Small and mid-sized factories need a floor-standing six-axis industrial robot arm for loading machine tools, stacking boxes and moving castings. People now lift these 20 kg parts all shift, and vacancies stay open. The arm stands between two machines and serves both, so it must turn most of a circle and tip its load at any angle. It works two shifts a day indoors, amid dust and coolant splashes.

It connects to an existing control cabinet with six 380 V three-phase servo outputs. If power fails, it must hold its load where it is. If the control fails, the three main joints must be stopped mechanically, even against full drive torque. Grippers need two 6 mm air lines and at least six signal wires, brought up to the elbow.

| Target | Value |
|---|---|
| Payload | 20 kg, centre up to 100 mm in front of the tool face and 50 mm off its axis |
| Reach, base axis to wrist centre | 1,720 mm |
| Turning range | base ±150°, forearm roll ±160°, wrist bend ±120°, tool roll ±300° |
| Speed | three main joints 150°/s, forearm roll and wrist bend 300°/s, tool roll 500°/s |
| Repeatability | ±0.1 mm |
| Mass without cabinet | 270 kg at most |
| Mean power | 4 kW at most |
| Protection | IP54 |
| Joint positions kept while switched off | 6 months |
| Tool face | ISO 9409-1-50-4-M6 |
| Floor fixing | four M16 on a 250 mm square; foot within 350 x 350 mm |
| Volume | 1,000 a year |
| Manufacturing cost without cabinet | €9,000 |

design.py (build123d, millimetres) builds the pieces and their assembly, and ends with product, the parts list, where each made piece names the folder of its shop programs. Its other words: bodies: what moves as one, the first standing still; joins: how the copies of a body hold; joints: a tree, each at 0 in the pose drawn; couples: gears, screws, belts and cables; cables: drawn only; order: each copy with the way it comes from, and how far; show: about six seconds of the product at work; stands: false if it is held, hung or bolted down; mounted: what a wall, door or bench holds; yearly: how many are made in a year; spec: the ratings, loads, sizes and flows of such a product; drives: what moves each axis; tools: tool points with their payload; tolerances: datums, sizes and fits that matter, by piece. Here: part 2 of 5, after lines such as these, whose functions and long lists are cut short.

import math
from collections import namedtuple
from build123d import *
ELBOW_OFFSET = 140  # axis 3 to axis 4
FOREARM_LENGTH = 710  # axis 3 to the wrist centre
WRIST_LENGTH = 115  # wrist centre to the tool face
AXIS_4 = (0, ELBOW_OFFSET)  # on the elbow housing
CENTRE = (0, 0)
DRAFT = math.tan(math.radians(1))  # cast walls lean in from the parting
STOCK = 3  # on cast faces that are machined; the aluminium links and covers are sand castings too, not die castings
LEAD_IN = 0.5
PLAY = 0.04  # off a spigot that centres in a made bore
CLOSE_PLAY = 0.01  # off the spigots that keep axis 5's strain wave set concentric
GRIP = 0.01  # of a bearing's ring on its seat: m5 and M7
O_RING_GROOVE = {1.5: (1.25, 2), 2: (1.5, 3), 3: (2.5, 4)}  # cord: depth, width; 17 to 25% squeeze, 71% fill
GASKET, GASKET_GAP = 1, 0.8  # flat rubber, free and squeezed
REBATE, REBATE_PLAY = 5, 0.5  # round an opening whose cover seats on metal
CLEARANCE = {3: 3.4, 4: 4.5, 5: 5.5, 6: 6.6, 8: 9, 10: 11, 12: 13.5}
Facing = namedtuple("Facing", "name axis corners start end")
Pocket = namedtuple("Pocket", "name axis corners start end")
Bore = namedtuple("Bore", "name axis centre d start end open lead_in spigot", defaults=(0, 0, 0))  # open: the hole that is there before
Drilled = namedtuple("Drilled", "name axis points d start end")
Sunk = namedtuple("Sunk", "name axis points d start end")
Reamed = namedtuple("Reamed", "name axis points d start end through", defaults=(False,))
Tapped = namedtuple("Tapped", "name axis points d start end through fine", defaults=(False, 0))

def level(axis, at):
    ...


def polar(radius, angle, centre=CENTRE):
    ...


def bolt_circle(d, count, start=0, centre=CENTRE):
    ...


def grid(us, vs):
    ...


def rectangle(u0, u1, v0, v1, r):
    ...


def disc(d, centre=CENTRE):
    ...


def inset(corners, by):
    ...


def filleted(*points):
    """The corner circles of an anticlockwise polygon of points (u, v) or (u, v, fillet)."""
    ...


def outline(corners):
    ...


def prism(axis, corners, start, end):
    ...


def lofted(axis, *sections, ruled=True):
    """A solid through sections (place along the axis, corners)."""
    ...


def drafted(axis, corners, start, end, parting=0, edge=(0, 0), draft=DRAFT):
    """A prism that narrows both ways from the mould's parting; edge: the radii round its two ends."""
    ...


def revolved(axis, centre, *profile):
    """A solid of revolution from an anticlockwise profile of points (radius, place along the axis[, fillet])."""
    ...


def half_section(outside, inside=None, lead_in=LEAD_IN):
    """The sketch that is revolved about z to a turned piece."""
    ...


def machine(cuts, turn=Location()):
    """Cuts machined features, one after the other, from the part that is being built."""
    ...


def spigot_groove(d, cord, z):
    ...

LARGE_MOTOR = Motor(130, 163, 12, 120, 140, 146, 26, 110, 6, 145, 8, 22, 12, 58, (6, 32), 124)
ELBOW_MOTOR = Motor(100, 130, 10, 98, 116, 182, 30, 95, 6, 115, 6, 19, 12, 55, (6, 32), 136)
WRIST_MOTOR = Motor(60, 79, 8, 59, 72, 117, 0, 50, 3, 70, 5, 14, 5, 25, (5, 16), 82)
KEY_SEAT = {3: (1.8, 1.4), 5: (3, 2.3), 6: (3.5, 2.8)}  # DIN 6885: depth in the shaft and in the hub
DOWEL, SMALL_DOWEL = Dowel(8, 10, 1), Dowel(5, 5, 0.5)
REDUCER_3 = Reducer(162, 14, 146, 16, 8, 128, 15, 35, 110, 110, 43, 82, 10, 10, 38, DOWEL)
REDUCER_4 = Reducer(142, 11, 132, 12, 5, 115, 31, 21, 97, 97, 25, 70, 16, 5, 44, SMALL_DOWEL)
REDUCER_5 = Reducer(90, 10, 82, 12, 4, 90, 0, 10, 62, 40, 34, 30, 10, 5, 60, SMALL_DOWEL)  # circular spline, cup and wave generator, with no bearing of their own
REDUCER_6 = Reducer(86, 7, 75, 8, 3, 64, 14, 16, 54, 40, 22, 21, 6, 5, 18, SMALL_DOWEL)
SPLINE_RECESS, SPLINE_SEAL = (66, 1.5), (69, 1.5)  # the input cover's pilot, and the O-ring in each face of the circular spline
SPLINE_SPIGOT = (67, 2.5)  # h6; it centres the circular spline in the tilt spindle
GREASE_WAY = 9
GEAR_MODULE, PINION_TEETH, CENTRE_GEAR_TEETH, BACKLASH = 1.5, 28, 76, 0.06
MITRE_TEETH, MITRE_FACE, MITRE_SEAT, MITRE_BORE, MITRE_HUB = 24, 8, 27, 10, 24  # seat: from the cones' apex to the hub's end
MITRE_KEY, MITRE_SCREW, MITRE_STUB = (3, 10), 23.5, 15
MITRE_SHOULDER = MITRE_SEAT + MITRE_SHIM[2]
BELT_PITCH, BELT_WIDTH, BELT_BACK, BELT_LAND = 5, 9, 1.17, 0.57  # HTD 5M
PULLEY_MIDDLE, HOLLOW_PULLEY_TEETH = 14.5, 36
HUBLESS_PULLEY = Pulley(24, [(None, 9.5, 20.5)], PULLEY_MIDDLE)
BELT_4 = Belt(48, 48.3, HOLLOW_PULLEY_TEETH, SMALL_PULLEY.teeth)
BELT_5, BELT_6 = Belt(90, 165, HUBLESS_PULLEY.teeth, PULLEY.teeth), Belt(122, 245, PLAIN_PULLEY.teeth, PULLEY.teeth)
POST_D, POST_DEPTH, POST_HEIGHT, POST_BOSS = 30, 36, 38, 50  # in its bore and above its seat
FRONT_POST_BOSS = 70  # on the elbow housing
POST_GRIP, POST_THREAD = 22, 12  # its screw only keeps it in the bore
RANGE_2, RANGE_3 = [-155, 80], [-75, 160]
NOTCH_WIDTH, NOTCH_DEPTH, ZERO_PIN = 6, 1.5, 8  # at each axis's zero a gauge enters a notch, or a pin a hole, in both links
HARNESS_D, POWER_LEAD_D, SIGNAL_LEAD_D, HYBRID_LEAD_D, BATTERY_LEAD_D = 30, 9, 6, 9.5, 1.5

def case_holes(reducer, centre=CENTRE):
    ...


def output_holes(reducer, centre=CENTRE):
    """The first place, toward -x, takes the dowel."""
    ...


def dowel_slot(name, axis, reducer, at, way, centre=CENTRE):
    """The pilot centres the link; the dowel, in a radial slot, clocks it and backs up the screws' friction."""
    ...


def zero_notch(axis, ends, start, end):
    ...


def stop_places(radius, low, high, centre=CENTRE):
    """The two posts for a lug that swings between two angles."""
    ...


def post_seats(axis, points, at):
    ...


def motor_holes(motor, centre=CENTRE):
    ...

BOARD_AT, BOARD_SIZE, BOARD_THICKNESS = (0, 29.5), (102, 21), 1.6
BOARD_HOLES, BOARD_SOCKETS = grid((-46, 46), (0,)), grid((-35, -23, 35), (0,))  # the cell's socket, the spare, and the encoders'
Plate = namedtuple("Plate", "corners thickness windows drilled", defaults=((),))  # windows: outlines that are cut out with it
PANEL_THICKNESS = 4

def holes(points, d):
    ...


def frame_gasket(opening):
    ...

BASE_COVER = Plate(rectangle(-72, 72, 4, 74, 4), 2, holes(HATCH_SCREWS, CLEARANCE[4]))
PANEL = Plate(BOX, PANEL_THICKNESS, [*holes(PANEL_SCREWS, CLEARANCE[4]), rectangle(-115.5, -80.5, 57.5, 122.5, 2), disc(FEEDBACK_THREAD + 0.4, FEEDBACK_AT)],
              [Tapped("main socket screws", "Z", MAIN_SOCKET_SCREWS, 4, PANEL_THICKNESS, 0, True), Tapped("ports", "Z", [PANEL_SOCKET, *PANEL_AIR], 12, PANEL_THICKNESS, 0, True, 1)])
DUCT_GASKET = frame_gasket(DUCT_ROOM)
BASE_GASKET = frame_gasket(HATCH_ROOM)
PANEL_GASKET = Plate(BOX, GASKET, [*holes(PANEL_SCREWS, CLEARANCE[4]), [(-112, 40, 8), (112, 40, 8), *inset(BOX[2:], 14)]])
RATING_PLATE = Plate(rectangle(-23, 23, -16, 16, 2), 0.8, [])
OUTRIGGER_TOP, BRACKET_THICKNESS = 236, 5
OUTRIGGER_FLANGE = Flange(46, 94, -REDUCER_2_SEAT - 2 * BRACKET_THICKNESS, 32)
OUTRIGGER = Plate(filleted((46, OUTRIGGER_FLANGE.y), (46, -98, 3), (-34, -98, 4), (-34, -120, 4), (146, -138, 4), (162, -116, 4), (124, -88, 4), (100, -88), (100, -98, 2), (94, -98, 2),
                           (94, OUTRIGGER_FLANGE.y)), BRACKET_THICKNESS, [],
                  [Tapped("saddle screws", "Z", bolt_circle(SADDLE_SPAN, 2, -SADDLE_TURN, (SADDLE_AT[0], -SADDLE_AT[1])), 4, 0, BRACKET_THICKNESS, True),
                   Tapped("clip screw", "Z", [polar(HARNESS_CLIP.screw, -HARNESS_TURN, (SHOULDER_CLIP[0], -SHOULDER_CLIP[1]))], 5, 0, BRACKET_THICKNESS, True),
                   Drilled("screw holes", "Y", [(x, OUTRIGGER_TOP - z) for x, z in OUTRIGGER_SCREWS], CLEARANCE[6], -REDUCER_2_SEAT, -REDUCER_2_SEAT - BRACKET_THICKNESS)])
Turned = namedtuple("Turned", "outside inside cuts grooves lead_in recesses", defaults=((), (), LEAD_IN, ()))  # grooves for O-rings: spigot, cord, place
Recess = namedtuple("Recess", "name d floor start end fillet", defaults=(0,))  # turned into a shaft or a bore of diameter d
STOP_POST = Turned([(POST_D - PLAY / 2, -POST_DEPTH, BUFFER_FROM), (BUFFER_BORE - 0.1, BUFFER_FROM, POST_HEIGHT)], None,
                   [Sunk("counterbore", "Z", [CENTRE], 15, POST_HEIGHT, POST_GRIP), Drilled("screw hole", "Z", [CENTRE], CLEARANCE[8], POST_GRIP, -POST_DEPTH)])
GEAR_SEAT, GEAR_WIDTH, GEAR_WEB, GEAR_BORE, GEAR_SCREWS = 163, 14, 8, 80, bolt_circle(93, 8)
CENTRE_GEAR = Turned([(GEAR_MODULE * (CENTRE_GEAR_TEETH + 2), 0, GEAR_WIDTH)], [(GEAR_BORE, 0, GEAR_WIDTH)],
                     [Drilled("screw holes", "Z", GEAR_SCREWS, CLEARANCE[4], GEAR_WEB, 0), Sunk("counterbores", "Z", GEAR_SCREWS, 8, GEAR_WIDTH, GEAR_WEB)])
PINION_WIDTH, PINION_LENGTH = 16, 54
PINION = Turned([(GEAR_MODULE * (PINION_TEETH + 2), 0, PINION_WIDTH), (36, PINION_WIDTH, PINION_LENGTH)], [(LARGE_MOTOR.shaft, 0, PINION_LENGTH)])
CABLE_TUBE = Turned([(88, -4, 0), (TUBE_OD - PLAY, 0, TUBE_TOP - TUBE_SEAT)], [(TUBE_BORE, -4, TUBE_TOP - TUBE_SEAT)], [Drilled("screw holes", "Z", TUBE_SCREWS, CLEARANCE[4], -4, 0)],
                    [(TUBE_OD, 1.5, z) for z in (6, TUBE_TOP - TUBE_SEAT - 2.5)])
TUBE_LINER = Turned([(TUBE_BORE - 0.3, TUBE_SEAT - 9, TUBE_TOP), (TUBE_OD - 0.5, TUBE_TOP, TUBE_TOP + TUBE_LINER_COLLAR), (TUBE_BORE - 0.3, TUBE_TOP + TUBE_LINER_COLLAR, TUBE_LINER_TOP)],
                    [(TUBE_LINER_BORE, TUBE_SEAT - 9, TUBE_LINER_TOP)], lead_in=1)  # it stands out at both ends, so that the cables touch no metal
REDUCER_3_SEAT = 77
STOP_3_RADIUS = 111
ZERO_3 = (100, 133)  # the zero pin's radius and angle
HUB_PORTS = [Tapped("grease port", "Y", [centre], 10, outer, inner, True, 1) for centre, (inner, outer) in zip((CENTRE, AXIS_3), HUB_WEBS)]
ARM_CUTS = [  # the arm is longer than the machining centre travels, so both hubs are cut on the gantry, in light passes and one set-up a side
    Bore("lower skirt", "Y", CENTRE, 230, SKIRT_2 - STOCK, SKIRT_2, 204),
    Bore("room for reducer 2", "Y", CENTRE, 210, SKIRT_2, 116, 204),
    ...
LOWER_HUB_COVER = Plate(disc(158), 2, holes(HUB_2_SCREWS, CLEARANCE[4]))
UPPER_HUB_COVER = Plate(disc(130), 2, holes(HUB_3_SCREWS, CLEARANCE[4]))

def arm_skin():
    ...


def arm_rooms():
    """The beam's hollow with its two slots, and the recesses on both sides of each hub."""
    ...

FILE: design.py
def make_upper_arm():
    with BuildPart() as arm:
        add(arm_skin())
        add(arm_rooms(), mode=Mode.SUBTRACT)
        machine([*HUB_PORTS, *ARM_CUTS])
    return arm.part


# ---------------------------------------------------------------- elbow housing and rear cover (origin on axis 3)

ELBOW_HALF, ELBOW_EDGE = 75, 22
ELBOW_WALL, ELBOW_INNER_EDGE = 6, 12
ELBOW_FRONT, ELBOW_BOTTOM, ELBOW_TOP = -138, 54, 216
ELBOW_SIDE = filleted((ELBOW_FRONT, ELBOW_BOTTOM, 44), (190, ELBOW_BOTTOM, 26), (190, ELBOW_TOP, 26), (ELBOW_FRONT, ELBOW_TOP, 26))
CREASE_AT, CREASE_LEAN, CREASE_FALL = (-15, 196), 37, 0.025  # the sides fall in behind a slanted crease
REAR_TILT = 17
REAR_TURN = Rot(0, -REAR_TILT, 0)  # the rear face and its cover are sized square to x, and tilted
REAR_SEAT, REAR_WALL, REAR_COVER_DEPTH, REAR_COVER_WALL = 131, 8, 21, 4
REAR_OUTLINE = rectangle(-72, 72, 17, 185, 21)
REAR_OPENING = rectangle(-56, 56, 29, 174, 18)
REAR_SCREWS = grid((-64.5, 64.5), (140,)) + grid((-61, 61), (29,))
BARREL_3, BARREL_3_BORE = 176, 162
COWL_MOUTH = Plane((0, -49, 0), z_dir=(0, 1, 0.5))
MOTOR_3_SEAT = 42
REDUCER_4_SEAT, FRONT_WALL = -131, 19
NOSE = [(0, REDUCER_4_SEAT - STOCK), (74, REDUCER_4_SEAT - STOCK), (74, -108), (0, -108)]
TOP_SEAT, TOP_PLATE_THICKNESS = 219, 4
TOP_PAD, TOP_OPENING = rectangle(-122, -38, -41, 41, 8), rectangle(-109, -55, -27, 27, 3)
TOP_SCREWS = grid((-108, -50), (-36, 36))
USER_SEAT = -ELBOW_HALF - 1
USER_PAD, USER_OPENING = rectangle(-66, -4, 102, 144, 3), rectangle(-61, -9, 114, 132, 8)
USER_SCREWS, USER_SOCKET, USER_AIR = grid((-60, -10), (107, 139)), (-35, 123), grid((-53, -17), (123,))
GLAND_AT, GLAND_BORE, GLAND_FLANGE, GLAND_HOLES = (-50, 160), 40, rectangle(-27, 27, -27, 27, 6), grid((-21, 21), (-21, 21))  # the plugs pass its hole
GLAND_SCREWS = [(GLAND_AT[0] + u, GLAND_AT[1] + v) for u, v in GLAND_HOLES]
BUFFERS_3 = stop_places(STOP_3_RADIUS, RANGE_3[0] - 90, RANGE_3[1] - 90)
FRONT_STOP_RIB = [(*BUFFERS_3[0], FRONT_POST_BOSS / 2), (-58, -14, 20), (-90, 58, 20)]  # it ties the front post's boss into the barrel and the housing's floor
UPPER_STOP_RIB = [(*BUFFERS_3[1], POST_BOSS / 2 + 1), (-40, 60, 24), (26, 66, 24)]
BARREL_BLEND, BARREL_BLEND_HALF = 20, 65  # between the barrel and the housing's floor, at the rear; it runs out toward both sides
LEAD_WAY_3, LEAD_WAY_TOP, LEAD_WAY_SEAT = rectangle(48, 76, -34, 34, 8), 77, 10  # from the housing down into the cowl; motor 3's plugs pass it on their leads
LEAD_WAY_HOLES = [(POWER_LEAD_D, 59, 6), (SIGNAL_LEAD_D, 59, 17)]  # d, x, y
GREASE_3, GREASE_3_SEAT = (0, 56), -89
MOTOR_4_ANGLE, BRACKET_SEAT, BRACKET_BOSS, BRACKET_SPAN = 135, -70, 14, 80  # motor 4's bracket lies on two bosses, faced in one set-up with the reducer's seat
MOTOR_4_AT, MOTOR_4_SEAT = polar(BELT_4.centres, MOTOR_4_ANGLE, AXIS_4), BRACKET_SEAT + BRACKET_THICKNESS
BRACKET_SCREWS = bolt_circle(BRACKET_SPAN, 2, MOTOR_4_ANGLE + 90, AXIS_4)
BRACKET_FACES = Bore("bracket seats", "X", AXIS_4, 98, BRACKET_SEAT + 6, BRACKET_SEAT)
ELBOW_CUTS = [
    Facing("reducer 3 seat", "Y", rectangle(-148, 92, -95, 195, 5), REDUCER_3_SEAT + STOCK, REDUCER_3_SEAT),
    Bore("reducer 3 pilot", "Y", CENTRE, REDUCER_3.body, REDUCER_3_SEAT, REDUCER_3_SEAT - REDUCER_3.depth - 0.5, 100, 1),
    Bore("gland hole", "Y", GLAND_AT, GLAND_BORE, REDUCER_3_SEAT, 66),
    Tapped("reducer 3 screws", "Y", case_holes(REDUCER_3), 8, REDUCER_3_SEAT, REDUCER_3_SEAT - 19),
    *post_seats("Y", BUFFERS_3, REDUCER_3_SEAT),
    Reamed("zero pin hole", "Y", [polar(*ZERO_3)], ZERO_PIN, REDUCER_3_SEAT, REDUCER_3_SEAT - 12),
    Tapped("gland screws", "Y", GLAND_SCREWS, 4, REDUCER_3_SEAT, ELBOW_HALF - ELBOW_WALL, True),
    Bore("motor 3 seat", "Y", CENTRE, 140, MOTOR_3_SEAT - STOCK, MOTOR_3_SEAT, 89),
    Bore("motor 3 pilot", "Y", CENTRE, ELBOW_MOTOR.pilot, MOTOR_3_SEAT, 54, 89, 1),
    Tapped("motor 3 screws", "Y", motor_holes(ELBOW_MOTOR), 6, MOTOR_3_SEAT, MOTOR_3_SEAT + 12),
    Pocket("user plate seat", "Y", inset(USER_PAD, -8), USER_SEAT - 2, USER_SEAT),
    Tapped("user plate screws", "Y", USER_SCREWS, 3, USER_SEAT, ELBOW_WALL - ELBOW_HALF, True),
    zero_notch("Y", grid((REDUCER_4_SEAT - 1, REDUCER_4_SEAT + 9), (ELBOW_OFFSET,)), -ELBOW_HALF, NOTCH_DEPTH - 74),
    Facing("reducer 4 seat", "X", rectangle(-82, 82, 60, 218, 5), REDUCER_4_SEAT - STOCK, REDUCER_4_SEAT),
    Bore("reducer 4 pilot", "X", AXIS_4, REDUCER_4.body, REDUCER_4_SEAT, REDUCER_4_SEAT + FRONT_WALL + 1, REDUCER_4.body - 2 * STOCK, LEAD_IN),
    Tapped("reducer 4 screws", "X", case_holes(REDUCER_4, AXIS_4), 5, REDUCER_4_SEAT, REDUCER_4_SEAT + FRONT_WALL, True),
    Tapped("bracket screws", "X", BRACKET_SCREWS, 6, BRACKET_SEAT - BRACKET_BOSS, BRACKET_SEAT, True),
    Facing("top plate seat", "Z", inset(TOP_PAD, -6), TOP_SEAT + STOCK, TOP_SEAT),
    Pocket("gasket rebate", "Z", inset(TOP_OPENING, -REBATE), TOP_SEAT, TOP_SEAT - GASKET_GAP),
    Tapped("top plate screws", "Z", TOP_SCREWS, 4, TOP_SEAT, ELBOW_TOP - ELBOW_WALL - 1, True),
    Sunk("plug seat", "Z", [GREASE_3], 18, GREASE_3_SEAT - 4, GREASE_3_SEAT),
    Drilled("grease way", "Z", [GREASE_3], GREASE_WAY, GREASE_3_SEAT, -49),
    Tapped("grease port", "Z", [GREASE_3], 10, GREASE_3_SEAT, GREASE_3_SEAT + 11, False, 1),
]
ELBOW_REAR_CUTS = [
    Facing("cover seat", "X", inset(REAR_OUTLINE, -6), REAR_SEAT + STOCK + 1, REAR_SEAT),
    Tapped("cover screws", "X", REAR_SCREWS, 4, REAR_SEAT, REAR_SEAT - 9),
]
REAR_SCREW_SEAT = 8
REAR_COVER_CUTS = [
    Facing("rim", "Z", inset(REAR_OUTLINE, -3), -2, 0),
    Drilled("screw holes", "Z", REAR_SCREWS, CLEARANCE[4], 0, REAR_SCREW_SEAT),
    Sunk("counterbores", "Z", REAR_SCREWS, 10, REAR_COVER_DEPTH, REAR_SCREW_SEAT),
]
REAR_GASKET = Plate(REAR_OUTLINE, GASKET, [*holes(REAR_SCREWS, CLEARANCE[4]), REAR_OPENING])
TOP_GASKET = frame_gasket(TOP_OPENING)
USER_GASKET = Plate(USER_PAD, GASKET, [*holes(USER_SCREWS, CLEARANCE[3]), USER_OPENING])
GLAND_GASKET = Plate(GLAND_FLANGE, GASKET, [*holes(GLAND_HOLES, CLEARANCE[4]), disc(GLAND_BORE)])
BRACKET_EAR = [(0, 41, 7), (-BELT_4.centres - 11, 49, 8), (-BELT_4.centres - 11, 32, 6)]
GUIDE_OD, GUIDE_BORE, GUIDE_OFFSET = 32, 28, 8  # a bush, set off axis 4, keeps the wrist's leads off motor 4 and its bracket
GUIDE_FRONT, GUIDE_REAR, GUIDE_FLANGE, GUIDE_SLIT = 8.5, 15, 3, 8  # its slit springs over the leads
GUIDE_AT, GUIDE_HOLES, GUIDE_EAR = -BELT_4.centres - GUIDE_OFFSET, grid((10,), (-23, 23)), 4.5  # on the bracket
BRACKET_CORNERS = filleted((42, 0, 7), *BRACKET_EAR, (GUIDE_AT + 20, 0), *[(u, -v, r) for u, v, r in BRACKET_EAR[::-1]])
MOTOR_BRACKET = Plate([*BRACKET_CORNERS[:4], (GUIDE_AT, 0, -GUIDE_OD / 2 - 0.3), *BRACKET_CORNERS[5:]], BRACKET_THICKNESS,
                      [disc(WRIST_MOTOR.pilot + 0.4), *[[(u - BELT_4.centres, side * BRACKET_SPAN / 2, CLEARANCE[6] / 2) for u in (-2, 2)] for side in (-1, 1)]],
                      [Tapped("motor screws", "Z", bolt_circle(WRIST_MOTOR.circle, 4), 5, 0, BRACKET_THICKNESS, True),
                       Tapped("guide screws", "Z", [(GUIDE_AT + u, v) for u, v in GUIDE_HOLES], 3, 0, BRACKET_THICKNESS, True)])  # the slots, along the line of centres, tension belt 4
TOP_PLATE = Plate(TOP_PAD, TOP_PLATE_THICKNESS, holes(TOP_SCREWS, CLEARANCE[4]))  # belt 4's tension is measured under it
USER_PLATE = Plate(USER_PAD, PANEL_THICKNESS, holes(USER_SCREWS, CLEARANCE[3]), [Tapped("ports", "Z", [USER_SOCKET, *USER_AIR], 12, PANEL_THICKNESS, 0, True, 1)])


def elbow_box(wall, edge, rear):
    half = ELBOW_HALF - wall
    along, up = polar(CREASE_FALL, CREASE_LEAN)
    with BuildPart() as box:
        add(drafted("Y", inset(ELBOW_SIDE, wall), -half, half, 0, (edge, edge)))
        split(bisect_by=Plane(REAR_TURN * level("X", rear).location), keep=Keep.BOTTOM)
        for side in (-1, 1):
            split(bisect_by=Plane((CREASE_AT[0], side * half, CREASE_AT[1]), z_dir=(along, side, up)), keep=Keep.BOTTOM)
    return box.part


def stop_boss(rib):
    return drafted("Y", rib, REDUCER_3_SEAT - POST_DEPTH - POST_THREAD, REDUCER_3_SEAT + STOCK)


def barrel_blend():
    z = ELBOW_BOTTOM + 1 - BARREL_BLEND
    x = math.sqrt((BARREL_3 / 2 - 1 + BARREL_BLEND) ** 2 - z**2)
    side = [(BARREL_BLEND + 1, 42, 20), (BARREL_BLEND + 14, BARREL_BLEND_HALF + 1), (0, BARREL_BLEND_HALF + 1)]
    with BuildPart() as blend:
        add(prism("Y", filleted(CENTRE, (x, z), (x, ELBOW_BOTTOM + 3), (0, ELBOW_BOTTOM + 3)), -BARREL_BLEND_HALF, BARREL_BLEND_HALF))
        add(revolved("Y", (x, z), *[(r, -y, *rest) for r, y, *rest in side[::-1]], (BARREL_BLEND, 0), *side), mode=Mode.SUBTRACT)
    return blend.part


def elbow_skin():
    with BuildPart() as skin:
        add(drafted("Y", disc(BARREL_3), -100, 100))
        add(elbow_box(0, ELBOW_EDGE, REAR_SEAT + STOCK))
        fillet(skin.edges(Select.NEW), 8)
        split(bisect_by=COWL_MOUTH)
        split(bisect_by=level("Y", REDUCER_3_SEAT + STOCK))
        split(bisect_by=level("X", REDUCER_4_SEAT - STOCK))
        add(revolved("X", AXIS_4, *NOSE))
        add(drafted("Y", rectangle(-123, -37, 200, TOP_SEAT + STOCK, 2), -41, 41))
        add(drafted("Y", USER_PAD, USER_SEAT - 2, -70, -70))
        add(Pos(GLAND_AT[0], 0, GLAND_AT[1]) * drafted("Y", inset(GLAND_FLANGE, -2), 70, REDUCER_3_SEAT + STOCK, 70))
        add(drafted("Y", disc(22, polar(*ZERO_3)), 56, REDUCER_3_SEAT + STOCK, 56))
        add(barrel_blend())
        add([stop_boss(UPPER_STOP_RIB), stop_boss(FRONT_STOP_RIB)])
        add(drafted("Y", rectangle(-14, 14, GREASE_3_SEAT - 3, -82, 4), 0, 72))
    return skin.part


def elbow_room():
    with BuildPart() as room:
        add(elbow_box(ELBOW_WALL, ELBOW_INNER_EDGE, REAR_SEAT - REAR_WALL))
        split(bisect_by=level("X", REDUCER_4_SEAT + FRONT_WALL))
        add(prism("Y", disc(BARREL_3 - 1), -100, 100), mode=Mode.SUBTRACT)
        add([stop_boss(UPPER_STOP_RIB), prism("Y", disc(28, polar(*ZERO_3)), 56, 100)], mode=Mode.SUBTRACT)
        add([REAR_TURN * prism("X", disc(12, point), REAR_SEAT - 15, REAR_SEAT) for point in REAR_SCREWS], mode=Mode.SUBTRACT)
        for point, side in zip(BRACKET_SCREWS, (90, -90)):  # each of the bracket's bosses stands on a rib from the housing's corner
            add(prism("X", [(*point, 6.5), (*polar(100, MOTOR_4_ANGLE + side, AXIS_4), 20)], BRACKET_SEAT - BRACKET_BOSS, BRACKET_SEAT - 2), mode=Mode.SUBTRACT)
            add(prism("X", disc(14, point), BRACKET_SEAT - BRACKET_BOSS, BRACKET_SEAT + STOCK), mode=Mode.SUBTRACT)
        add(prism("Z", inset(LEAD_WAY_3, -ELBOW_WALL), ELBOW_BOTTOM, LEAD_WAY_TOP), mode=Mode.SUBTRACT)
        add(REAR_TURN * prism("X", REAR_OPENING, REAR_SEAT - 20, REAR_SEAT + 2 * STOCK))
        add(prism("X", disc(REDUCER_4.body - 2 * STOCK, AXIS_4), REDUCER_4_SEAT - 2 * STOCK, REDUCER_4_SEAT + FRONT_WALL + 2))
        add(prism("Z", TOP_OPENING, 200, TOP_SEAT + 2 * STOCK))
        add(prism("Y", USER_OPENING, USER_SEAT - 2 * STOCK, -60))
        add(prism("Z", LEAD_WAY_3, 25, LEAD_WAY_TOP + 18))
        add(revolved("Y", CENTRE, (0, -105), (BARREL_3_BORE / 2 - 0.8, -105), (BARREL_3_BORE / 2 + 0.8, 0), (BARREL_3_BORE / 2, MOTOR_3_SEAT - STOCK, 6), (44.5, MOTOR_3_SEAT - STOCK), (44.5, 52), (50, 52), (50, 84), (0, 84)))
    return room.part


def make_elbow_housing():
    with BuildPart() as housing:
        add(elbow_skin())
        add(elbow_room(), mode=Mode.SUBTRACT)
        machine([*ELBOW_CUTS, BRACKET_FACES])
        machine(ELBOW_REAR_CUTS, REAR_TURN)
    return housing.part


def rear_cover_skin():
    drop = REAR_COVER_DEPTH * math.tan(math.radians(REAR_TILT))  # the top runs on level with the housing
    crown = [(u, v - drop * (v > 100), r - 2) for u, v, r in REAR_OUTLINE]
    with BuildPart() as skin:
        add(lofted("Z", (-2, REAR_OUTLINE), (REAR_COVER_DEPTH, crown)))
        fillet(skin.edges().group_by(Axis.Z)[-1], 5)
    return skin.part


def rear_cover_room():
    with BuildPart() as room:
        add(lofted("Z", (-4, rectangle(-57, 57, 24, 179, 26)), (REAR_COVER_DEPTH - REAR_COVER_WALL, rectangle(-56, 56, 25, 172, 25))))
        fillet(room.edges().group_by(Axis.Z)[-1], 3)
    return room.part


def make_rear_cover():
    with BuildPart() as cover:
        add(rear_cover_skin())
        add(rear_cover_room(), mode=Mode.SUBTRACT)
        machine(REAR_COVER_CUTS)
    return cover.part


def make_lead_guide():
    """Its flange lies on z = 0, and the motor toward +x."""
    outer, inner = GUIDE_OD / 2, GUIDE_BORE / 2
    with BuildPart() as guide:
        add(drafted("Z", disc(GUIDE_OD), -GUIDE_FRONT, GUIDE_REAR))
        add([drafted("Z", [(u / 2, v / 2, 1.5 * GUIDE_EAR), (u, v, GUIDE_EAR)], 0, GUIDE_FLANGE) for u, v in GUIDE_HOLES])
        add(drafted("Z", disc(GUIDE_BORE), -GUIDE_FRONT, GUIDE_REAR, draft=-DRAFT), mode=Mode.SUBTRACT)
        rims = guide.edges().group_by(Axis.Z)
        fillet(rims[0] + rims[-1], (outer - inner) / 3)
        add(drafted("Z", rectangle(-GUIDE_OD, 0, -GUIDE_SLIT / 2, GUIDE_SLIT / 2, 1), -GUIDE_FRONT, GUIDE_REAR, draft=-DRAFT), mode=Mode.SUBTRACT)
        with Locations(*GUIDE_HOLES):
            Hole(CLEARANCE[3] / 2)
    return guide.part


INPUT_4_END, INPUT_4_D, INPUT_4_BORE, INPUT_4_SCREWS, INPUT_4_THREAD = 40, 52, 36, bolt_circle(44, 6), 8.5
HOLLOW_PULLEY_OD = round(HOLLOW_PULLEY_TEETH * BELT_PITCH / math.pi - 2 * BELT_LAND, 1)
HOLLOW_PULLEY_WIDTH = 12.5
HOLLOW_PULLEY = Turned([(HOLLOW_PULLEY_OD + 1, -2, 1.5), (HOLLOW_PULLEY_OD, 1.5, HOLLOW_PULLEY_WIDTH)], [(INPUT_4_D, -2, 0), (INPUT_4_BORE, 0, HOLLOW_PULLEY_WIDTH)],
                       [Drilled("screw holes", "Z", INPUT_4_SCREWS, CLEARANCE[4], HOLLOW_PULLEY_WIDTH, 0)])
LINER_FLANGE, LINER_SPIGOT, LINER_LENGTH = 54, 50, 79.5
CABLE_LINER = Turned([(INPUT_4_BORE - 2, -LINER_LENGTH, -2), (LINER_FLANGE - 0.2, -2, 0), (LINER_SPIGOT - 0.1, 0, 6)], [(30, -LINER_LENGTH, 6)])

# ---------------------------------------------------------------- neck (origin on axis 4, at reducer 4's output)

NECK_AT = REDUCER_4_SEAT - REDUCER_4.face  # on the elbow housing
NECK_LENGTH, NECK_WALL, NECK_SKIRT, NECK_BORE = 226, 10, 7, 84
NECK = [(0, -NECK_LENGTH - STOCK), (62, -NECK_LENGTH - STOCK), (62, -208, 30), (48, -156, 60), (48, -58, 16), (62, -44, 4), (62, -27, 2), (64, -25, 2), (64, NECK_SKIRT + STOCK), (0, NECK_SKIRT + STOCK)]
NECK_ROOM = [(0, -NECK_LENGTH - 6), (NECK_BORE / 2, -NECK_LENGTH - 6), (NECK_BORE / 2, -NECK_WALL - STOCK, 3), (22, -NECK_WALL - STOCK), (22, 14), (0, 14)]
NECK_PAD = rectangle(-168, -128, 40, 53, 3)
NECK_SCREWS, NECK_SCREW_SEAT = bolt_circle(110, 8, 22.5), 12 - NECK_LENGTH
NECK_DOWEL = (0, 54)
FORK_SPIGOT, FORK_SPIGOT_LENGTH = 90, 6
NECK_GLAND = O_RING_GROOVE[2]
SCALLOP_FLOOR = 45
SCALLOPS = [rectangle(NECK_SCREW_SEAT, -146, v - 8.5, v + 8.5, 3.2) for v in (-21, 21)]
NECK_INNER_SEAT = Bore("screw seat", "X", CENTRE, NECK_BORE - 2, -NECK_WALL - 6, -NECK_WALL)
NECK_WASHER = Plate(disc(NECK_BORE - 3), 2, [disc(59), *holes(output_holes(REDUCER_4)[1:], CLEARANCE[5])])  # it spreads the heads' load on the aluminium
NECK_CUTS = [
    Facing("rear face", "X", disc(132), NECK_SKIRT + STOCK, NECK_SKIRT),
    Bore("skirt", "X", CENTRE, REDUCER_4.body + 3, NECK_SKIRT, 3, 44),
    Bore("reducer 4 pilot", "X", CENTRE, REDUCER_4.output, 3, 0, 44, LEAD_IN),
    Bore("liner seat", "X", CENTRE, LINER_SPIGOT, 0, -NECK_WALL - 4, 44, LEAD_IN),
    Drilled("reducer 4 screws", "X", output_holes(REDUCER_4)[1:], CLEARANCE[5], 0, -NECK_WALL - STOCK),
    dowel_slot("dowel slot", "X", REDUCER_4, 0, -1),
    zero_notch("Y", grid((-20, -14), (0,)), -64, NOTCH_DEPTH - 64),
    Facing("front face", "X", disc(130), -NECK_LENGTH - STOCK, -NECK_LENGTH),
    Bore("fork pilot", "X", CENTRE, FORK_SPIGOT, -NECK_LENGTH, FORK_SPIGOT_LENGTH + 1 - NECK_LENGTH, NECK_BORE, LEAD_IN),
    Bore("O-ring recess", "X", CENTRE, FORK_SPIGOT + 2 * NECK_GLAND[1], -NECK_LENGTH, NECK_GLAND[0] - NECK_LENGTH, NECK_BORE),
    Drilled("fork screws", "X", NECK_SCREWS, CLEARANCE[6], -NECK_LENGTH, NECK_SCREW_SEAT),
    Reamed("dowel hole", "X", [NECK_DOWEL], DOWEL.d, -NECK_LENGTH, DOWEL.depth + 2 - NECK_LENGTH),
    *[Pocket("scallop", axis, scallop, side * 63, side * SCALLOP_FLOOR) for axis in "ZY" for side in (1, -1) for scallop in SCALLOPS],
]


def neck_skin():
    with BuildPart() as skin:
        add(revolved("X", CENTRE, *NECK))
        add(drafted("Y", NECK_PAD, -9, 9))
    return skin.part


def neck_room():
    return revolved("X", CENTRE, *NECK_ROOM)


def make_neck():
    with BuildPart() as neck:
        add(neck_skin())
        add(neck_room(), mode=Mode.SUBTRACT)
        machine([*NECK_CUTS, NECK_INNER_SEAT])
    return neck.part


# ---------------------------------------------------------------- fork and side covers (origin at the wrist centre)

FORK_END = FOREARM_LENGTH + NECK_AT - NECK_LENGTH
FORK_TIP, FORK_HEIGHT = 52, 63  # half heights
FORK_HALF, FORK_GAP, FORK_LEDGE, FORK_THROAT = 64, 46, 54, 124
COVER_END, COVER_FACE, COVER_WALL = 288, 86, 4
COVER_SCREW_SEAT = 72.5
CHEEK_BORE, SPINDLE_SEAT, SPLINE_ROOM = 74, 53, REDUCER_5.od / 2 + 1.5


def fork_side(tip=0, rear=0, end=FORK_END + 40, r=12):
    """The forearm's outline from the side, drawn in by so much at the tip and at the rear."""
    half = FORK_TIP + (FORK_HEIGHT - FORK_TIP) * (end - r) / FORK_END - rear
    return [(0, 0, FORK_TIP - tip), (end - r, r - half, r), (end - r, half - r, r)]


TIP_ANGLES = (120, 240)
TIP_EARS = [[(*polar(20, angle), 30), (*polar(50.5, angle), 5)] for angle in TIP_ANGLES]
TIP_SCREWS = [ear[1][:2] for ear in TIP_EARS]
COVER_SCREWS = [(x, side * (FORK_TIP + (FORK_HEIGHT - FORK_TIP) * x / FORK_END - 4.5)) for x in (38, 110, 205, 276) for side in (-1, 1)] + TIP_SCREWS
SCOOP = filleted((94, 17, 1), (110, 17, 1), (110, 80, 1), (77, 80, 1), (78, 43, 14))  # along both edges of the cover, as y and z
SCOOP_RUN = [(120, 9), (190, 0), (COVER_END + 6, 0), (COVER_END + 26, 9)]  # x, and how far it is lifted out there; it runs out in the fork
FORK_PADS, FORK_PAD_D = [(x, y, top) for x, top in ((158, 60), (290, 64)) for y in (-32, 32)], 14
COVER_CROWN = [(FORK_HALF - 2, 0, 0), (72, 0.6, 0.8), (79, 2.6, 5), (83.5, 5.5, 11), (COVER_FACE, 9, 18)]  # y, drawn in at the tip and at the rear
FORK_PLAN = filleted((-70, -67, 2), (COVER_END - 3, -67, 2), (COVER_END - 3, -85.5, 2), (FORK_END - 1, -85.5, 20), (FORK_END - 1, 85.5, 20), (COVER_END - 3, 85.5, 2), (COVER_END - 3, 67, 2),
                     (-70, 67, 2), (-70, FORK_GAP, 2), (FORK_THROAT, FORK_GAP, 8), (FORK_THROAT, -FORK_GAP, 8), (-70, -FORK_GAP, 2))
FORK_DOME = [(0, -80), (106, -80), (106, COVER_END + 4, 10), (84, FORK_END - 9, 50), (56, FORK_END + 2), (0, FORK_END + 2)]  # rounds the corners in toward the neck
FORK_RECESS = fork_side(9, 9, COVER_END - 8, 11)
MOTOR_BAY = rectangle(132, 278, -33, 33, 5)
FORK_ENTRY, FORK_ENTRY_DEPTH = 78, 12  # seat of the grommet that takes the twist off the wrist motors' plugs
FORK_ENTRY_HOLES = [(HYBRID_LEAD_D, 0, -24), (HYBRID_LEAD_D, 0, 24)]  # d, y, z
MOTOR_PLATE_HOLES = grid((-18, 18), (-40, 40))
MOTOR_PLATE_SCREWS = {side: [(belt.centres + u, v) for u, v in MOTOR_PLATE_HOLES] for side, belt in ((-1, BELT_5), (1, BELT_6))}
FORK_CUTS = [
    *[cut for side, ledge in ((-1, SPINDLE_SEAT), (1, FORK_LEDGE)) for cut in (
        Pocket("cover end", "Y", rectangle(COVER_END - 24, COVER_END, -80, 80, 11), side * COVER_FACE, side * (FORK_HALF + STOCK)),
        Pocket("cover seat", "Y", rectangle(-66, COVER_END, -80, 80, 11), side * (FORK_HALF + STOCK), side * FORK_HALF),
        Pocket("belt room", "Y", FORK_RECESS, side * FORK_HALF, side * FORK_LEDGE),
        Bore("flange room", "Y", CENTRE, REDUCER_5.od + 0.5, side * FORK_HALF, side * ledge, 0, LEAD_IN),
        Bore("axis 5 pilot", "Y", CENTRE, CHEEK_BORE, side * ledge, side * (FORK_GAP - 1), 0, LEAD_IN),
        Tapped("axis 5 screws", "Y", case_holes(REDUCER_5)[::1 if side < 0 else 2], 4, side * ledge, side * FORK_GAP, True),
        Tapped("motor plate screws", "Y", MOTOR_PLATE_SCREWS[side], 4, side * FORK_LEDGE, side * FORK_GAP, True),
        Tapped("cover screws", "Y", COVER_SCREWS, 4, side * FORK_HALF, side * (FORK_HALF - 9)))],
    zero_notch("Y", grid((0,), (NOTCH_DEPTH - NOTCH_WIDTH / 2 - FORK_TIP, -FORK_TIP - NOTCH_WIDTH)), -FORK_HALF, 1 - FORK_GAP),
    Facing("spigot end", "X", disc(128), FORK_END + FORK_SPIGOT_LENGTH + STOCK, FORK_END + FORK_SPIGOT_LENGTH),
    Bore("neck seat", "X", CENTRE, 134, FORK_END + FORK_SPIGOT_LENGTH, FORK_END, 0, LEAD_IN, FORK_SPIGOT - PLAY),
    Bore("grommet seat", "X", CENTRE, FORK_ENTRY, FORK_END + FORK_SPIGOT_LENGTH, FORK_END + FORK_SPIGOT_LENGTH - FORK_ENTRY_DEPTH, 70),
    Tapped("neck screws", "X", NECK_SCREWS, 6, FORK_END, FORK_END - 15),
    Reamed("dowel hole", "X", [NECK_DOWEL], DOWEL.d, FORK_END, FORK_END - DOWEL.depth),
]
SIDE_COVER_CUTS = [
    Facing("rim", "Y", fork_side(-5, -3, COVER_END + 8), FORK_HALF - 2, FORK_HALF + GASKET_GAP),
    Drilled("screw holes", "Y", COVER_SCREWS, CLEARANCE[4], FORK_HALF + GASKET_GAP, COVER_SCREW_SEAT),
    Sunk("counterbores", "Y", COVER_SCREWS, 10, COVER_FACE, COVER_SCREW_SEAT),
]
GASKET_TIP, *GASKET_REAR = fork_side(0.3, 0.3, COVER_END - 1, 2)
SIDE_GASKET = Plate([GASKET_TIP, TIP_EARS[0][1], GASKET_TIP, TIP_EARS[1][1], GASKET_TIP, *GASKET_REAR], GASKET,
                    [*holes(COVER_SCREWS, CLEARANCE[4]), [(0, 0, REDUCER_5.od / 2 + 0.5), (38, -64.5, -20), *FORK_RECESS[1:], (38, 64.5, -20)]])
MOTOR_PLATE = Plate(rectangle(-30, 30, -46, 46, 8), BRACKET_THICKNESS, [disc(WRIST_MOTOR.pilot + 0.4), *[[(u - 2.5, v, 2.25), (u + 2.5, v, 2.25)] for u, v in MOTOR_PLATE_HOLES]],
                    [Tapped("motor screws", "Z", motor_holes(WRIST_MOTOR), 5, 0, BRACKET_THICKNESS, True)])  # the slots tension the belt


def crown():
    """The rounded side of the forearm, which the cover and the fork's rear end share."""
    return lofted("Y", *[(y, fork_side(tip, rear)) for y, tip, rear in COVER_CROWN], ruled=False)


def scoops(wall=0):
    scoop = lofted("X", *[(x, [(y + lift, z, r + wall) for y, z, r in SCOOP]) for x, lift in SCOOP_RUN])
    return [scoop, scoop.mirror(Plane.XY)]


def fork_skin():
    with BuildPart() as skin:
        add(prism("Y", fork_side(), 2 - FORK_HALF, FORK_HALF - 2))
        add([crown(), Rot(180, 0, 0) * crown()])
        add([prism("Y", ear, -COVER_SCREW_SEAT, COVER_SCREW_SEAT) for ear in TIP_EARS])
        add(drafted("Z", FORK_PLAN, -70, 70), mode=Mode.INTERSECT)
        add(revolved("X", CENTRE, *FORK_DOME), mode=Mode.INTERSECT)
        add(revolved("X", CENTRE, (0, FORK_END - 10), (62, FORK_END - 10), (62, FORK_END + FORK_SPIGOT_LENGTH + STOCK), (0, FORK_END + FORK_SPIGOT_LENGTH + STOCK)))
        add([drafted("Z", disc(FORK_PAD_D, (x, y)), top - 6, top, top - 6, (0, 1)) for x, y, top in FORK_PADS])
        add([turn * scoop for turn in (Rot(), Rot(180, 0, 0)) for scoop in scoops()], mode=Mode.SUBTRACT)
    return skin.part


def fork_room():
    with BuildPart() as room:
        add(lofted("X", (131, rectangle(-FORK_GAP, FORK_GAP, -50, 50, 5)), (FORK_END - 22, rectangle(-FORK_GAP, FORK_GAP, -55.5, 55.5, 5))))
        fillet(room.faces().filter_by(Axis.X).edges(), 3)
        add(prism("Y", MOTOR_BAY, -72, 72))
        add(prism("X", disc(70), FORK_END - 30, FORK_END + 10))
    return room.part


def make_fork():
    with BuildPart() as fork:
        add(fork_skin())
        add(fork_room(), mode=Mode.SUBTRACT)
        machine(FORK_CUTS)
    return fork.part


def side_cover_skin():
    with BuildPart() as skin:
        add(crown())
        split(bisect_by=Plane((COVER_END - 1, FORK_HALF, 0), z_dir=(1, DRAFT, 0)), keep=Keep.BOTTOM)
        add([drafted("Y", ear, FORK_HALF - 2, COVER_SCREW_SEAT + 2, FORK_HALF - 2) for ear in TIP_EARS])
        add(scoops(), mode=Mode.SUBTRACT)
    return skin.part

def side_cover_room():
    with BuildPart() as room:
        add(lofted("Y", (FORK_HALF - 4, fork_side(11, 11, COVER_END - 6)), (COVER_FACE - COVER_WALL, fork_side(13, 16, COVER_END - 7))))
        fillet(room.edges().group_by(Axis.Y)[-1], 3)
        add(revolved("Y", CENTRE, (0, FORK_HALF - 4), (SPLINE_ROOM, FORK_HALF - 4), (SPLINE_ROOM - 0.5, 73, 2), (34, 80), (0, 80)))
        add([prism("Y", disc(17, point), COVER_SCREW_SEAT - 3.5, COVER_FACE) for point in TIP_SCREWS], mode=Mode.SUBTRACT)
        add(scoops(COVER_WALL), mode=Mode.SUBTRACT)
    return room.part


def make_side_cover():
    with BuildPart() as cover:
        add(side_cover_skin())
        add(side_cover_room(), mode=Mode.SUBTRACT)
        machine(SIDE_COVER_CUTS)
    return cover.part


# ---------------------------------------------------------------- wrist (origin at the wrist centre; round pieces along their own z)

TILT_HALF, TILT_HUB, TILT_NOSE, TILT_BORE = 40, 80, 86, 50
SPLINE_SEAT = SPINDLE_SEAT + 2  # axis 5's drive is measured from the middle toward -y
SPLINE_BACK = SPLINE_SEAT + REDUCER_5.flange
TILT_SEAT, TILT_FLOOR = REDUCER_5.face - SPLINE_BACK, -23
TILT_BEARING, PILOT_BEARING = (70, 90, 10), (8, 19, 6)  # 6814 and 698
TILT_BEARING_AT, TILT_RIM = 34.5, 100
TILT_LEFT = TILT_BEARING_AT + TILT_BEARING[2]
REDUCER_6_SEAT = 62
GREASE_6_SEAT = 37  # the plug of the mitre gears' room
TRUNNION_SCREWS = bolt_circle(61, 6, 30)
TILT_CUTS = [
    Facing("right side", "Y", rectangle(-70, 45, -45, 45, 5), TILT_HALF + 4, TILT_HALF),
    Bore("trunnion pilot", "Y", CENTRE, TILT_BORE, TILT_HALF, TILT_FLOOR, 0, LEAD_IN),
    Tapped("trunnion screws", "Y", TRUNNION_SCREWS, 4, TILT_HALF, TILT_HALF - 10),
    Facing("left side", "Y", disc(TILT_RIM + 4), -TILT_LEFT - STOCK, -TILT_LEFT),
    Bore("tilt bearing pilot", "Y", CENTRE, TILT_BEARING[1] - GRIP, -TILT_LEFT, -TILT_BEARING_AT, 0, LEAD_IN),
    Bore("inner ring relief", "Y", CENTRE, TILT_BEARING[1] - 5, -TILT_BEARING_AT, 1 - TILT_BEARING_AT),
    Bore("reducer 5 pilot", "Y", CENTRE, REDUCER_5.output, 1 - TILT_BEARING_AT, TILT_SEAT, 0, LEAD_IN),
    Reamed("pilot bearing seat", "Y", [CENTRE], PILOT_BEARING[1], TILT_SEAT, TILT_FLOOR, True),
    Drilled("reducer 5 screws", "Y", output_holes(REDUCER_5)[1:], CLEARANCE[5], TILT_SEAT, TILT_FLOOR),
    dowel_slot("dowel slot", "Y", REDUCER_5, TILT_SEAT, 1),
    zero_notch("Y", grid((0,), (NOTCH_DEPTH - NOTCH_WIDTH / 2 - TILT_RIM / 2, -TILT_RIM / 2 - NOTCH_WIDTH)), -TILT_LEFT, 6 - TILT_LEFT),
    Facing("nose", "X", disc(90), -REDUCER_6_SEAT - STOCK, -REDUCER_6_SEAT),
    Bore("reducer 6 pilot", "X", CENTRE, REDUCER_6.body, -REDUCER_6_SEAT, REDUCER_6.depth + 1 - REDUCER_6_SEAT, 42, LEAD_IN),
    Tapped("reducer 6 screws", "X", case_holes(REDUCER_6), 3, -REDUCER_6_SEAT, 9 - REDUCER_6_SEAT),
    Sunk("plug seat", "X", [CENTRE], 18, TILT_HUB / 2 + 1, GREASE_6_SEAT),
    Tapped("grease port", "X", [CENTRE], 10, GREASE_6_SEAT, TILT_BORE / 2 - 1, True, 1),
]
SHAFT_BEARING, CHEEK_BEARING = (15, 28, 7), (40, 52, 7)  # 6902 and 6808
SHAFT_BEARINGS_AT, CHEEK_BEARING_AT = (29, 52), 51
PULLEY_SEAT = FORK_LEDGE + WRIST_MOTOR.collar
CHEEK_SHIM = (CHEEK_BEARING[0] + 0.1, 44, 0.5)  # picked at assembly to take the end play out of the tilt body's two bearings
CHEEK_SHIM_AT = CHEEK_BEARING_AT - CHEEK_SHIM[2]
TRUNNION = Turned([(TILT_BORE - CLOSE_PLAY, 29, TILT_HALF), (69, TILT_HALF, 44), (44, 44, CHEEK_SHIM_AT), (CHEEK_BEARING[0] + GRIP, CHEEK_SHIM_AT, PULLEY_SEAT)],
                  [(SHAFT_BEARING[1] - GRIP, 29, 36), (25, 36, 52), (SHAFT_BEARING[1] - GRIP, 52, PULLEY_SEAT)], [Drilled("screw holes", "Z", TRUNNION_SCREWS, CLEARANCE[4], 44, TILT_HALF)],
                  [(TILT_BORE, 1.5, 36.5)])
CARRIER_SCREWS = case_holes(REDUCER_5)[::2]
CARRIER_LIP, CARRIER_FACE = CHEEK_BEARING_AT + CHEEK_BEARING[2], 60
BEARING_CARRIER = Turned([(CHEEK_BORE - CLOSE_PLAY, 49, FORK_LEDGE), (REDUCER_5.od - 0.5, FORK_LEDGE, CARRIER_FACE)], [(CHEEK_BEARING[1], 49, CARRIER_LIP), (49, CARRIER_LIP, CARRIER_FACE)],
                         [Drilled("screw holes", "Z", [(u, -v) for u, v in CARRIER_SCREWS], CLEARANCE[4], CARRIER_FACE, FORK_LEDGE)], [(CHEEK_BORE, 1.5, 51.5)])
# The spindle carries the tilt body round reducer 5's cup and centres the circular spline: its journal, its spigot and the spline's bore are ground in one holding.
# The tilt body's pilots for that bearing and for the cup are bored in one set-up, so cup and spline lie within 0.01 of each other, and 0.03 at the limits of the fits.
SPLINE_BORE_FLOOR = SPLINE_SEAT - SPLINE_SPIGOT[1] - 0.5
TILT_SPINDLE = Turned([(TILT_BEARING[0] + GRIP, TILT_BEARING_AT, TILT_LEFT), (CHEEK_BORE - CLOSE_PLAY, TILT_LEFT, SPINDLE_SEAT), (REDUCER_5.od - 0.5, SPINDLE_SEAT, SPLINE_SEAT)],
                      [(REDUCER_5.race + 2.5, TILT_BEARING_AT, SPLINE_BORE_FLOOR), (SPLINE_SPIGOT[0], SPLINE_BORE_FLOOR, SPLINE_SEAT)],
                      [Drilled("screw holes", "Z", case_holes(REDUCER_5), CLEARANCE[4], SPLINE_SEAT, SPINDLE_SEAT)], [(CHEEK_BORE, 1.5, 49.5)])
# The wave generator thrusts with up to 110 N either way. Its bearing lies between a lip and a circlip in the cover, and with the generator between a collar and a circlip on the shaft.
Circlip = namedtuple("Circlip", "groove slot thickness width lug hole gap")
BORE_CIRCLIP, SHAFT_CIRCLIP = Circlip(29.4, 1.3, 1.2, 2.9, 4.8, 2, 5.4), Circlip(14.3, 1.1, 1, 2.2, 3.6, 1.7, 3.3)  # DIN 472 28 x 1.2 and DIN 471 15 x 1
INPUT_BEARING_AT, INPUT_COVER_NOSE, INPUT_COVER_FACE, GENERATOR_SEAT = 59, 55.5, 67.5, 42
INPUT_COVER_LIP, INPUT_COVER_PILOT = INPUT_BEARING_AT + SHAFT_BEARING[2], SPLINE_BACK - SPLINE_RECESS[1] + 0.2
INPUT_COVER = Turned([(35, INPUT_COVER_NOSE, INPUT_COVER_PILOT), (SPLINE_RECESS[0] - CLOSE_PLAY, INPUT_COVER_PILOT, SPLINE_BACK), (REDUCER_5.od, SPLINE_BACK, INPUT_COVER_FACE)],
                     [(SHAFT_BEARING[1] - GRIP, INPUT_COVER_NOSE, INPUT_COVER_LIP), (25, INPUT_COVER_LIP, INPUT_COVER_FACE)],
                     [Drilled("screw holes", "Z", case_holes(REDUCER_5), CLEARANCE[4], INPUT_COVER_FACE, SPLINE_BACK)], lead_in=0.3,
                     recesses=[Recess("groove for the circlip", SHAFT_BEARING[1], BORE_CIRCLIP.groove, INPUT_BEARING_AT - BORE_CIRCLIP.slot, INPUT_BEARING_AT)])
INPUT_PULLEY_SEAT, SHORT_KEY = PULLEY_SEAT + HUBLESS_PULLEY.steps[0][1], (5, 10)
INPUT_SHAFT = Turned([(PILOT_BEARING[0] + GRIP, -TILT_SEAT - PILOT_BEARING[2] - 1, -TILT_SEAT - 1), (10.5, -TILT_SEAT - 1, GENERATOR_SEAT - 3), (18, GENERATOR_SEAT - 3, GENERATOR_SEAT),
                      (SHAFT_BEARING[0] + GRIP, GENERATOR_SEAT, INPUT_PULLEY_SEAT), (WRIST_MOTOR.shaft, INPUT_PULLEY_SEAT, 80)], None,
                     recesses=[Recess("groove for the circlip", SHAFT_BEARING[0], SHAFT_CIRCLIP.groove, INPUT_COVER_LIP, INPUT_COVER_LIP + SHAFT_CIRCLIP.slot)])
INPUT_SHAFT_KEYS = [(SHAFT_BEARING[0], WRIST_MOTOR.key, (GENERATOR_SEAT + INPUT_BEARING_AT) / 2), (WRIST_MOTOR.shaft, SHORT_KEY, INPUT_PULLEY_SEAT + 5.5)]
CROSS_SHAFT = Turned([(MITRE_BORE, MITRE_SEAT - MITRE_STUB, MITRE_SHOULDER), (18, MITRE_SHOULDER, 29), (SHAFT_BEARING[0] + GRIP, 29, PULLEY_SEAT - 0.3), (WRIST_MOTOR.shaft, PULLEY_SEAT - 0.3, 79)], None)
CROSS_SHAFT_KEYS = [(MITRE_BORE, MITRE_KEY, 20), (WRIST_MOTOR.shaft, WRIST_MOTOR.key, PULLEY_SEAT + 10)]  # shaft, key, its middle
LIP_SEAL, LIP_SEAL_AT = (50, 65, 8), 88
CAP_SEAT, CAP_END, CAP_SCREW_SEAT = REDUCER_6_SEAT + REDUCER_6.flange, 108, 90
SEAL_CAP = Turned([(TILT_NOSE, CAP_SEAT, CAP_END)], [(REDUCER_6.body, CAP_SEAT, 80), (58, 80, LIP_SEAL_AT), (LIP_SEAL[1], LIP_SEAL_AT, CAP_END)],
                  [Sunk("counterbores", "Z", case_holes(REDUCER_6), 6.5, CAP_END, CAP_SCREW_SEAT), Drilled("screw holes", "Z", case_holes(REDUCER_6), CLEARANCE[3], CAP_SEAT, CAP_SCREW_SEAT),
                   zero_notch("Z", grid((LIP_SEAL[1] / 2 - 1, TILT_NOSE / 2), (0,)), CAP_END, CAP_END - NOTCH_DEPTH)])  # the notch is in line with the tool flange's pin hole
FLANGE_SEAT, FLANGE_FLOOR = REDUCER_6_SEAT + REDUCER_6.face, 93
TOOL_FLANGE = Turned([(LIP_SEAL[0], FLANGE_SEAT - 2, 99), (63, 99, WRIST_LENGTH)], [(REDUCER_6.output, FLANGE_SEAT - 2, FLANGE_SEAT), (12, FLANGE_SEAT, FLANGE_FLOOR), (31.5, FLANGE_FLOOR, WRIST_LENGTH)],
                     [Tapped("tool screws", "Z", bolt_circle(50, 4, 45), 6, WRIST_LENGTH, WRIST_LENGTH - 10), Reamed("pin hole", "Z", [(25, 0)], 6, WRIST_LENGTH, WRIST_LENGTH - 8),
                      Drilled("screw holes", "Z", output_holes(REDUCER_6)[1:], CLEARANCE[5], FLANGE_FLOOR, FLANGE_SEAT), dowel_slot("dowel slot", "Z", REDUCER_6, FLANGE_SEAT, 1)])  # ISO 9409-1-50-4-M6


def tilt_skin():
    with BuildPart() as skin:
        add(revolved("Y", CENTRE, (0, -TILT_LEFT - STOCK), (TILT_RIM / 2, -TILT_LEFT - STOCK), (TILT_RIM / 2, -28, 6), (TILT_HUB / 2, -18, 6), (TILT_HUB / 2, TILT_HALF + 4), (0, TILT_HALF + 4)))
        add(revolved("X", CENTRE, (0, -REDUCER_6_SEAT - STOCK), (TILT_NOSE / 2, -REDUCER_6_SEAT - STOCK), (TILT_NOSE / 2, -34, 20), (34, -8), (0, -8)))
    return skin.part


def tilt_room():
    with BuildPart() as room:
        add(prism("Y", disc(TILT_BORE - 2 * STOCK), TILT_FLOOR + STOCK, TILT_HALF + 8))
        add(revolved("X", CENTRE, (0, -70), (29, -70), (29, -50, 3), (21, -50), (21, 0), (0, 0)))
    return room.part


def make_tilt_body():
    with BuildPart() as body:
        add(tilt_skin())
        add(tilt_room(), mode=Mode.SUBTRACT)
        machine(TILT_CUTS)
    return body.part


# ---------------------------------------------------------------- plates, turned pieces, gears

UP = (Align.CENTER, Align.CENTER, Align.MIN)
DOWN = (Align.CENTER, Align.CENTER, Align.MAX)


def cut_plate(plate, flange=None):
    t = plate.thickness
    with BuildPart() as part:
        with BuildSketch():
            add(Face(outline(plate.corners)))
            for window in plate.windows:
                add(Face(outline(window)), mode=Mode.SUBTRACT)
        extrude(amount=t)
        if flange:
            with BuildSketch(Plane.YZ.offset(flange.x0)):
                with Locations((flange.y, 2 * t)):
                    Circle(2 * t)
                    Circle(t, mode=Mode.SUBTRACT)
                    Rectangle(2 * t, 2 * t, align=(Align.MIN, Align.MAX), mode=Mode.INTERSECT)
                with Locations((flange.y + t, 2 * t)):
                    Rectangle(t, flange.height - 2 * t, align=Align.MIN)
            extrude(amount=flange.x1 - flange.x0)
        machine(plate.drilled)
    return part.part


def make_base_cover():
    return cut_plate(BASE_COVER)


def make_base_gasket():
    return cut_plate(BASE_GASKET)


def make_panel():
    return cut_plate(PANEL)


def make_duct_gasket():
    return cut_plate(DUCT_GASKET)


def make_panel_gasket():
    return cut_plate(PANEL_GASKET)


def make_rating_plate():
    return cut_plate(RATING_PLATE)


def make_outrigger():
    return cut_plate(OUTRIGGER, OUTRIGGER_FLANGE)


def make_lower_hub_cover():
    return cut_plate(LOWER_HUB_COVER)


def make_upper_hub_cover():
    return cut_plate(UPPER_HUB_COVER)


def make_rear_gasket():
    return cut_plate(REAR_GASKET)


def make_top_gasket():
    return cut_plate(TOP_GASKET)


def make_user_gasket():
    return cut_plate(USER_GASKET)


def make_top_plate():
    return cut_plate(TOP_PLATE)


def make_user_plate():
    return cut_plate(USER_PLATE)


def make_motor_bracket():
    return cut_plate(MOTOR_BRACKET)


def make_neck_washer():
    return cut_plate(NECK_WASHER)


def make_motor_plate():
    return cut_plate(MOTOR_PLATE)


def make_side_gasket():
    return cut_plate(SIDE_GASKET)


def make_battery_board():
    with BuildPart() as board:
        with BuildSketch():
            Rectangle(*BOARD_SIZE)
            with Locations(*BOARD_HOLES):
                Circle(3.2 / 2, mode=Mode.SUBTRACT)
        extrude(amount=BOARD_THICKNESS)
    return board.part


def turn_recesses(piece):
    for cut in piece.recesses:
        inner, outer = sorted((cut.floor / 2, cut.d - cut.floor / 2))
        add(revolved("Z", CENTRE, (inner, cut.start, cut.fillet), (outer, cut.start), (outer, cut.end), (inner, cut.end, cut.fillet)), mode=Mode.SUBTRACT)


def turn_piece(piece):
    with BuildPart() as part:
        revolve(half_section(piece.outside, piece.inside, piece.lead_in), Axis.Z)
        for groove in piece.grooves:
            spigot_groove(*groove)
        turn_recesses(piece)
        machine(piece.cuts)
    return part.part


def make_stop_post():
    return turn_piece(STOP_POST)


def make_cable_tube():
    return turn_piece(CABLE_TUBE)


def make_tube_liner():
    return turn_piece(TUBE_LINER)


def make_cable_liner():
    return turn_piece(CABLE_LINER)


def make_trunnion():
    return turn_piece(TRUNNION)


def make_bearing_carrier():
    return turn_piece(BEARING_CARRIER)


def make_tilt_spindle():
    return turn_piece(TILT_SPINDLE)


def make_input_cover():
    return turn_piece(INPUT_COVER)


def make_seal_cap():
    return turn_piece(SEAL_CAP)


def make_tool_flange():
    return turn_piece(TOOL_FLANGE)


def key_place(shaft, key, middle):
    """The floor of a keyway in a shaft along z; it looks toward +x."""
    return Plane((shaft / 2 - KEY_SEAT[key[0]][0], 0, middle), x_dir=(0, 0, 1), z_dir=(1, 0, 0))


def shaft_keyway(shaft, key, middle):
    with BuildSketch(key_place(shaft, key, middle)) as keyway:
        SlotOverall(key[1], key[0])
    extrude(keyway.sketch, amount=key[0], mode=Mode.SUBTRACT)


def hub_keyway(shaft, key, end=100):
    Box(shaft / 2 + KEY_SEAT[key[0]][1], key[0], 2 * end, align=(Align.MIN, Align.CENTER, Align.CENTER), mode=Mode.SUBTRACT)


def keyed_shaft(piece, keys):
    with BuildPart() as shaft:
        revolve(half_section(piece.outside), Axis.Z)
        turn_recesses(piece)
        for keyway in keys:
            shaft_keyway(*keyway)
    return shaft.part


def make_cross_shaft():
    return keyed_shaft(CROSS_SHAFT, CROSS_SHAFT_KEYS)


def make_input_shaft():
    return keyed_shaft(INPUT_SHAFT, INPUT_SHAFT_KEYS)


def half_tooth(teeth, radius, backlash=BACKLASH):
    """Half the angle in degrees that a 20 degree involute tooth takes at a radius."""
    pitch_radius, pressure = GEAR_MODULE * teeth / 2, math.radians(20)
    roll = math.acos(min(pitch_radius * math.cos(pressure) / radius, 1))
    return math.degrees(math.pi / (2 * teeth) - backlash / (2 * pitch_radius) + math.tan(pressure) - pressure - math.tan(roll) + roll)


def tooth_gaps(teeth):
    pitch_radius = GEAR_MODULE * teeth / 2
    root, tip = pitch_radius - 1.25 * GEAR_MODULE, pitch_radius + 1.1 * GEAR_MODULE
    foot = max(root, pitch_radius * math.cos(math.radians(20)))
    left, right = ([polar(r, side * (180 / teeth - half_tooth(teeth, r))) for r in (root, foot, pitch_radius, tip)] for side in (1, -1))
    with BuildSketch() as gap:
        with BuildLine():
            ThreePointArc(*left[1:])
            ThreePointArc(*right[1:])
            Line(left[-1], right[-1])
            Polyline(*dict.fromkeys([left[1], left[0], right[0], right[1]]))
        make_face()
    with BuildSketch() as gaps:
        with PolarLocations(0, teeth, 180 / teeth):
            add(gap.sketch)
    return gaps.sketch


def make_centre_gear():  # its flanks and the pinion's stay as hobbed and hardened, not ground
    with BuildPart() as gear:
        revolve(half_section(CENTRE_GEAR.outside, CENTRE_GEAR.inside), Axis.Z)
        machine(CENTRE_GEAR.cuts)
        extrude(tooth_gaps(CENTRE_GEAR_TEETH), amount=GEAR_WIDTH, mode=Mode.SUBTRACT)
    return gear.part


def make_pinion():
    with BuildPart() as pinion:
        revolve(half_section(PINION.outside, PINION.inside), Axis.Z)
        hub_keyway(LARGE_MOTOR.shaft, LARGE_MOTOR.key)
        extrude(tooth_gaps(PINION_TEETH), amount=PINION_WIDTH, mode=Mode.SUBTRACT)
    return pinion.part


def pitch_radius(teeth):
    return teeth * BELT_PITCH / (2 * math.pi)
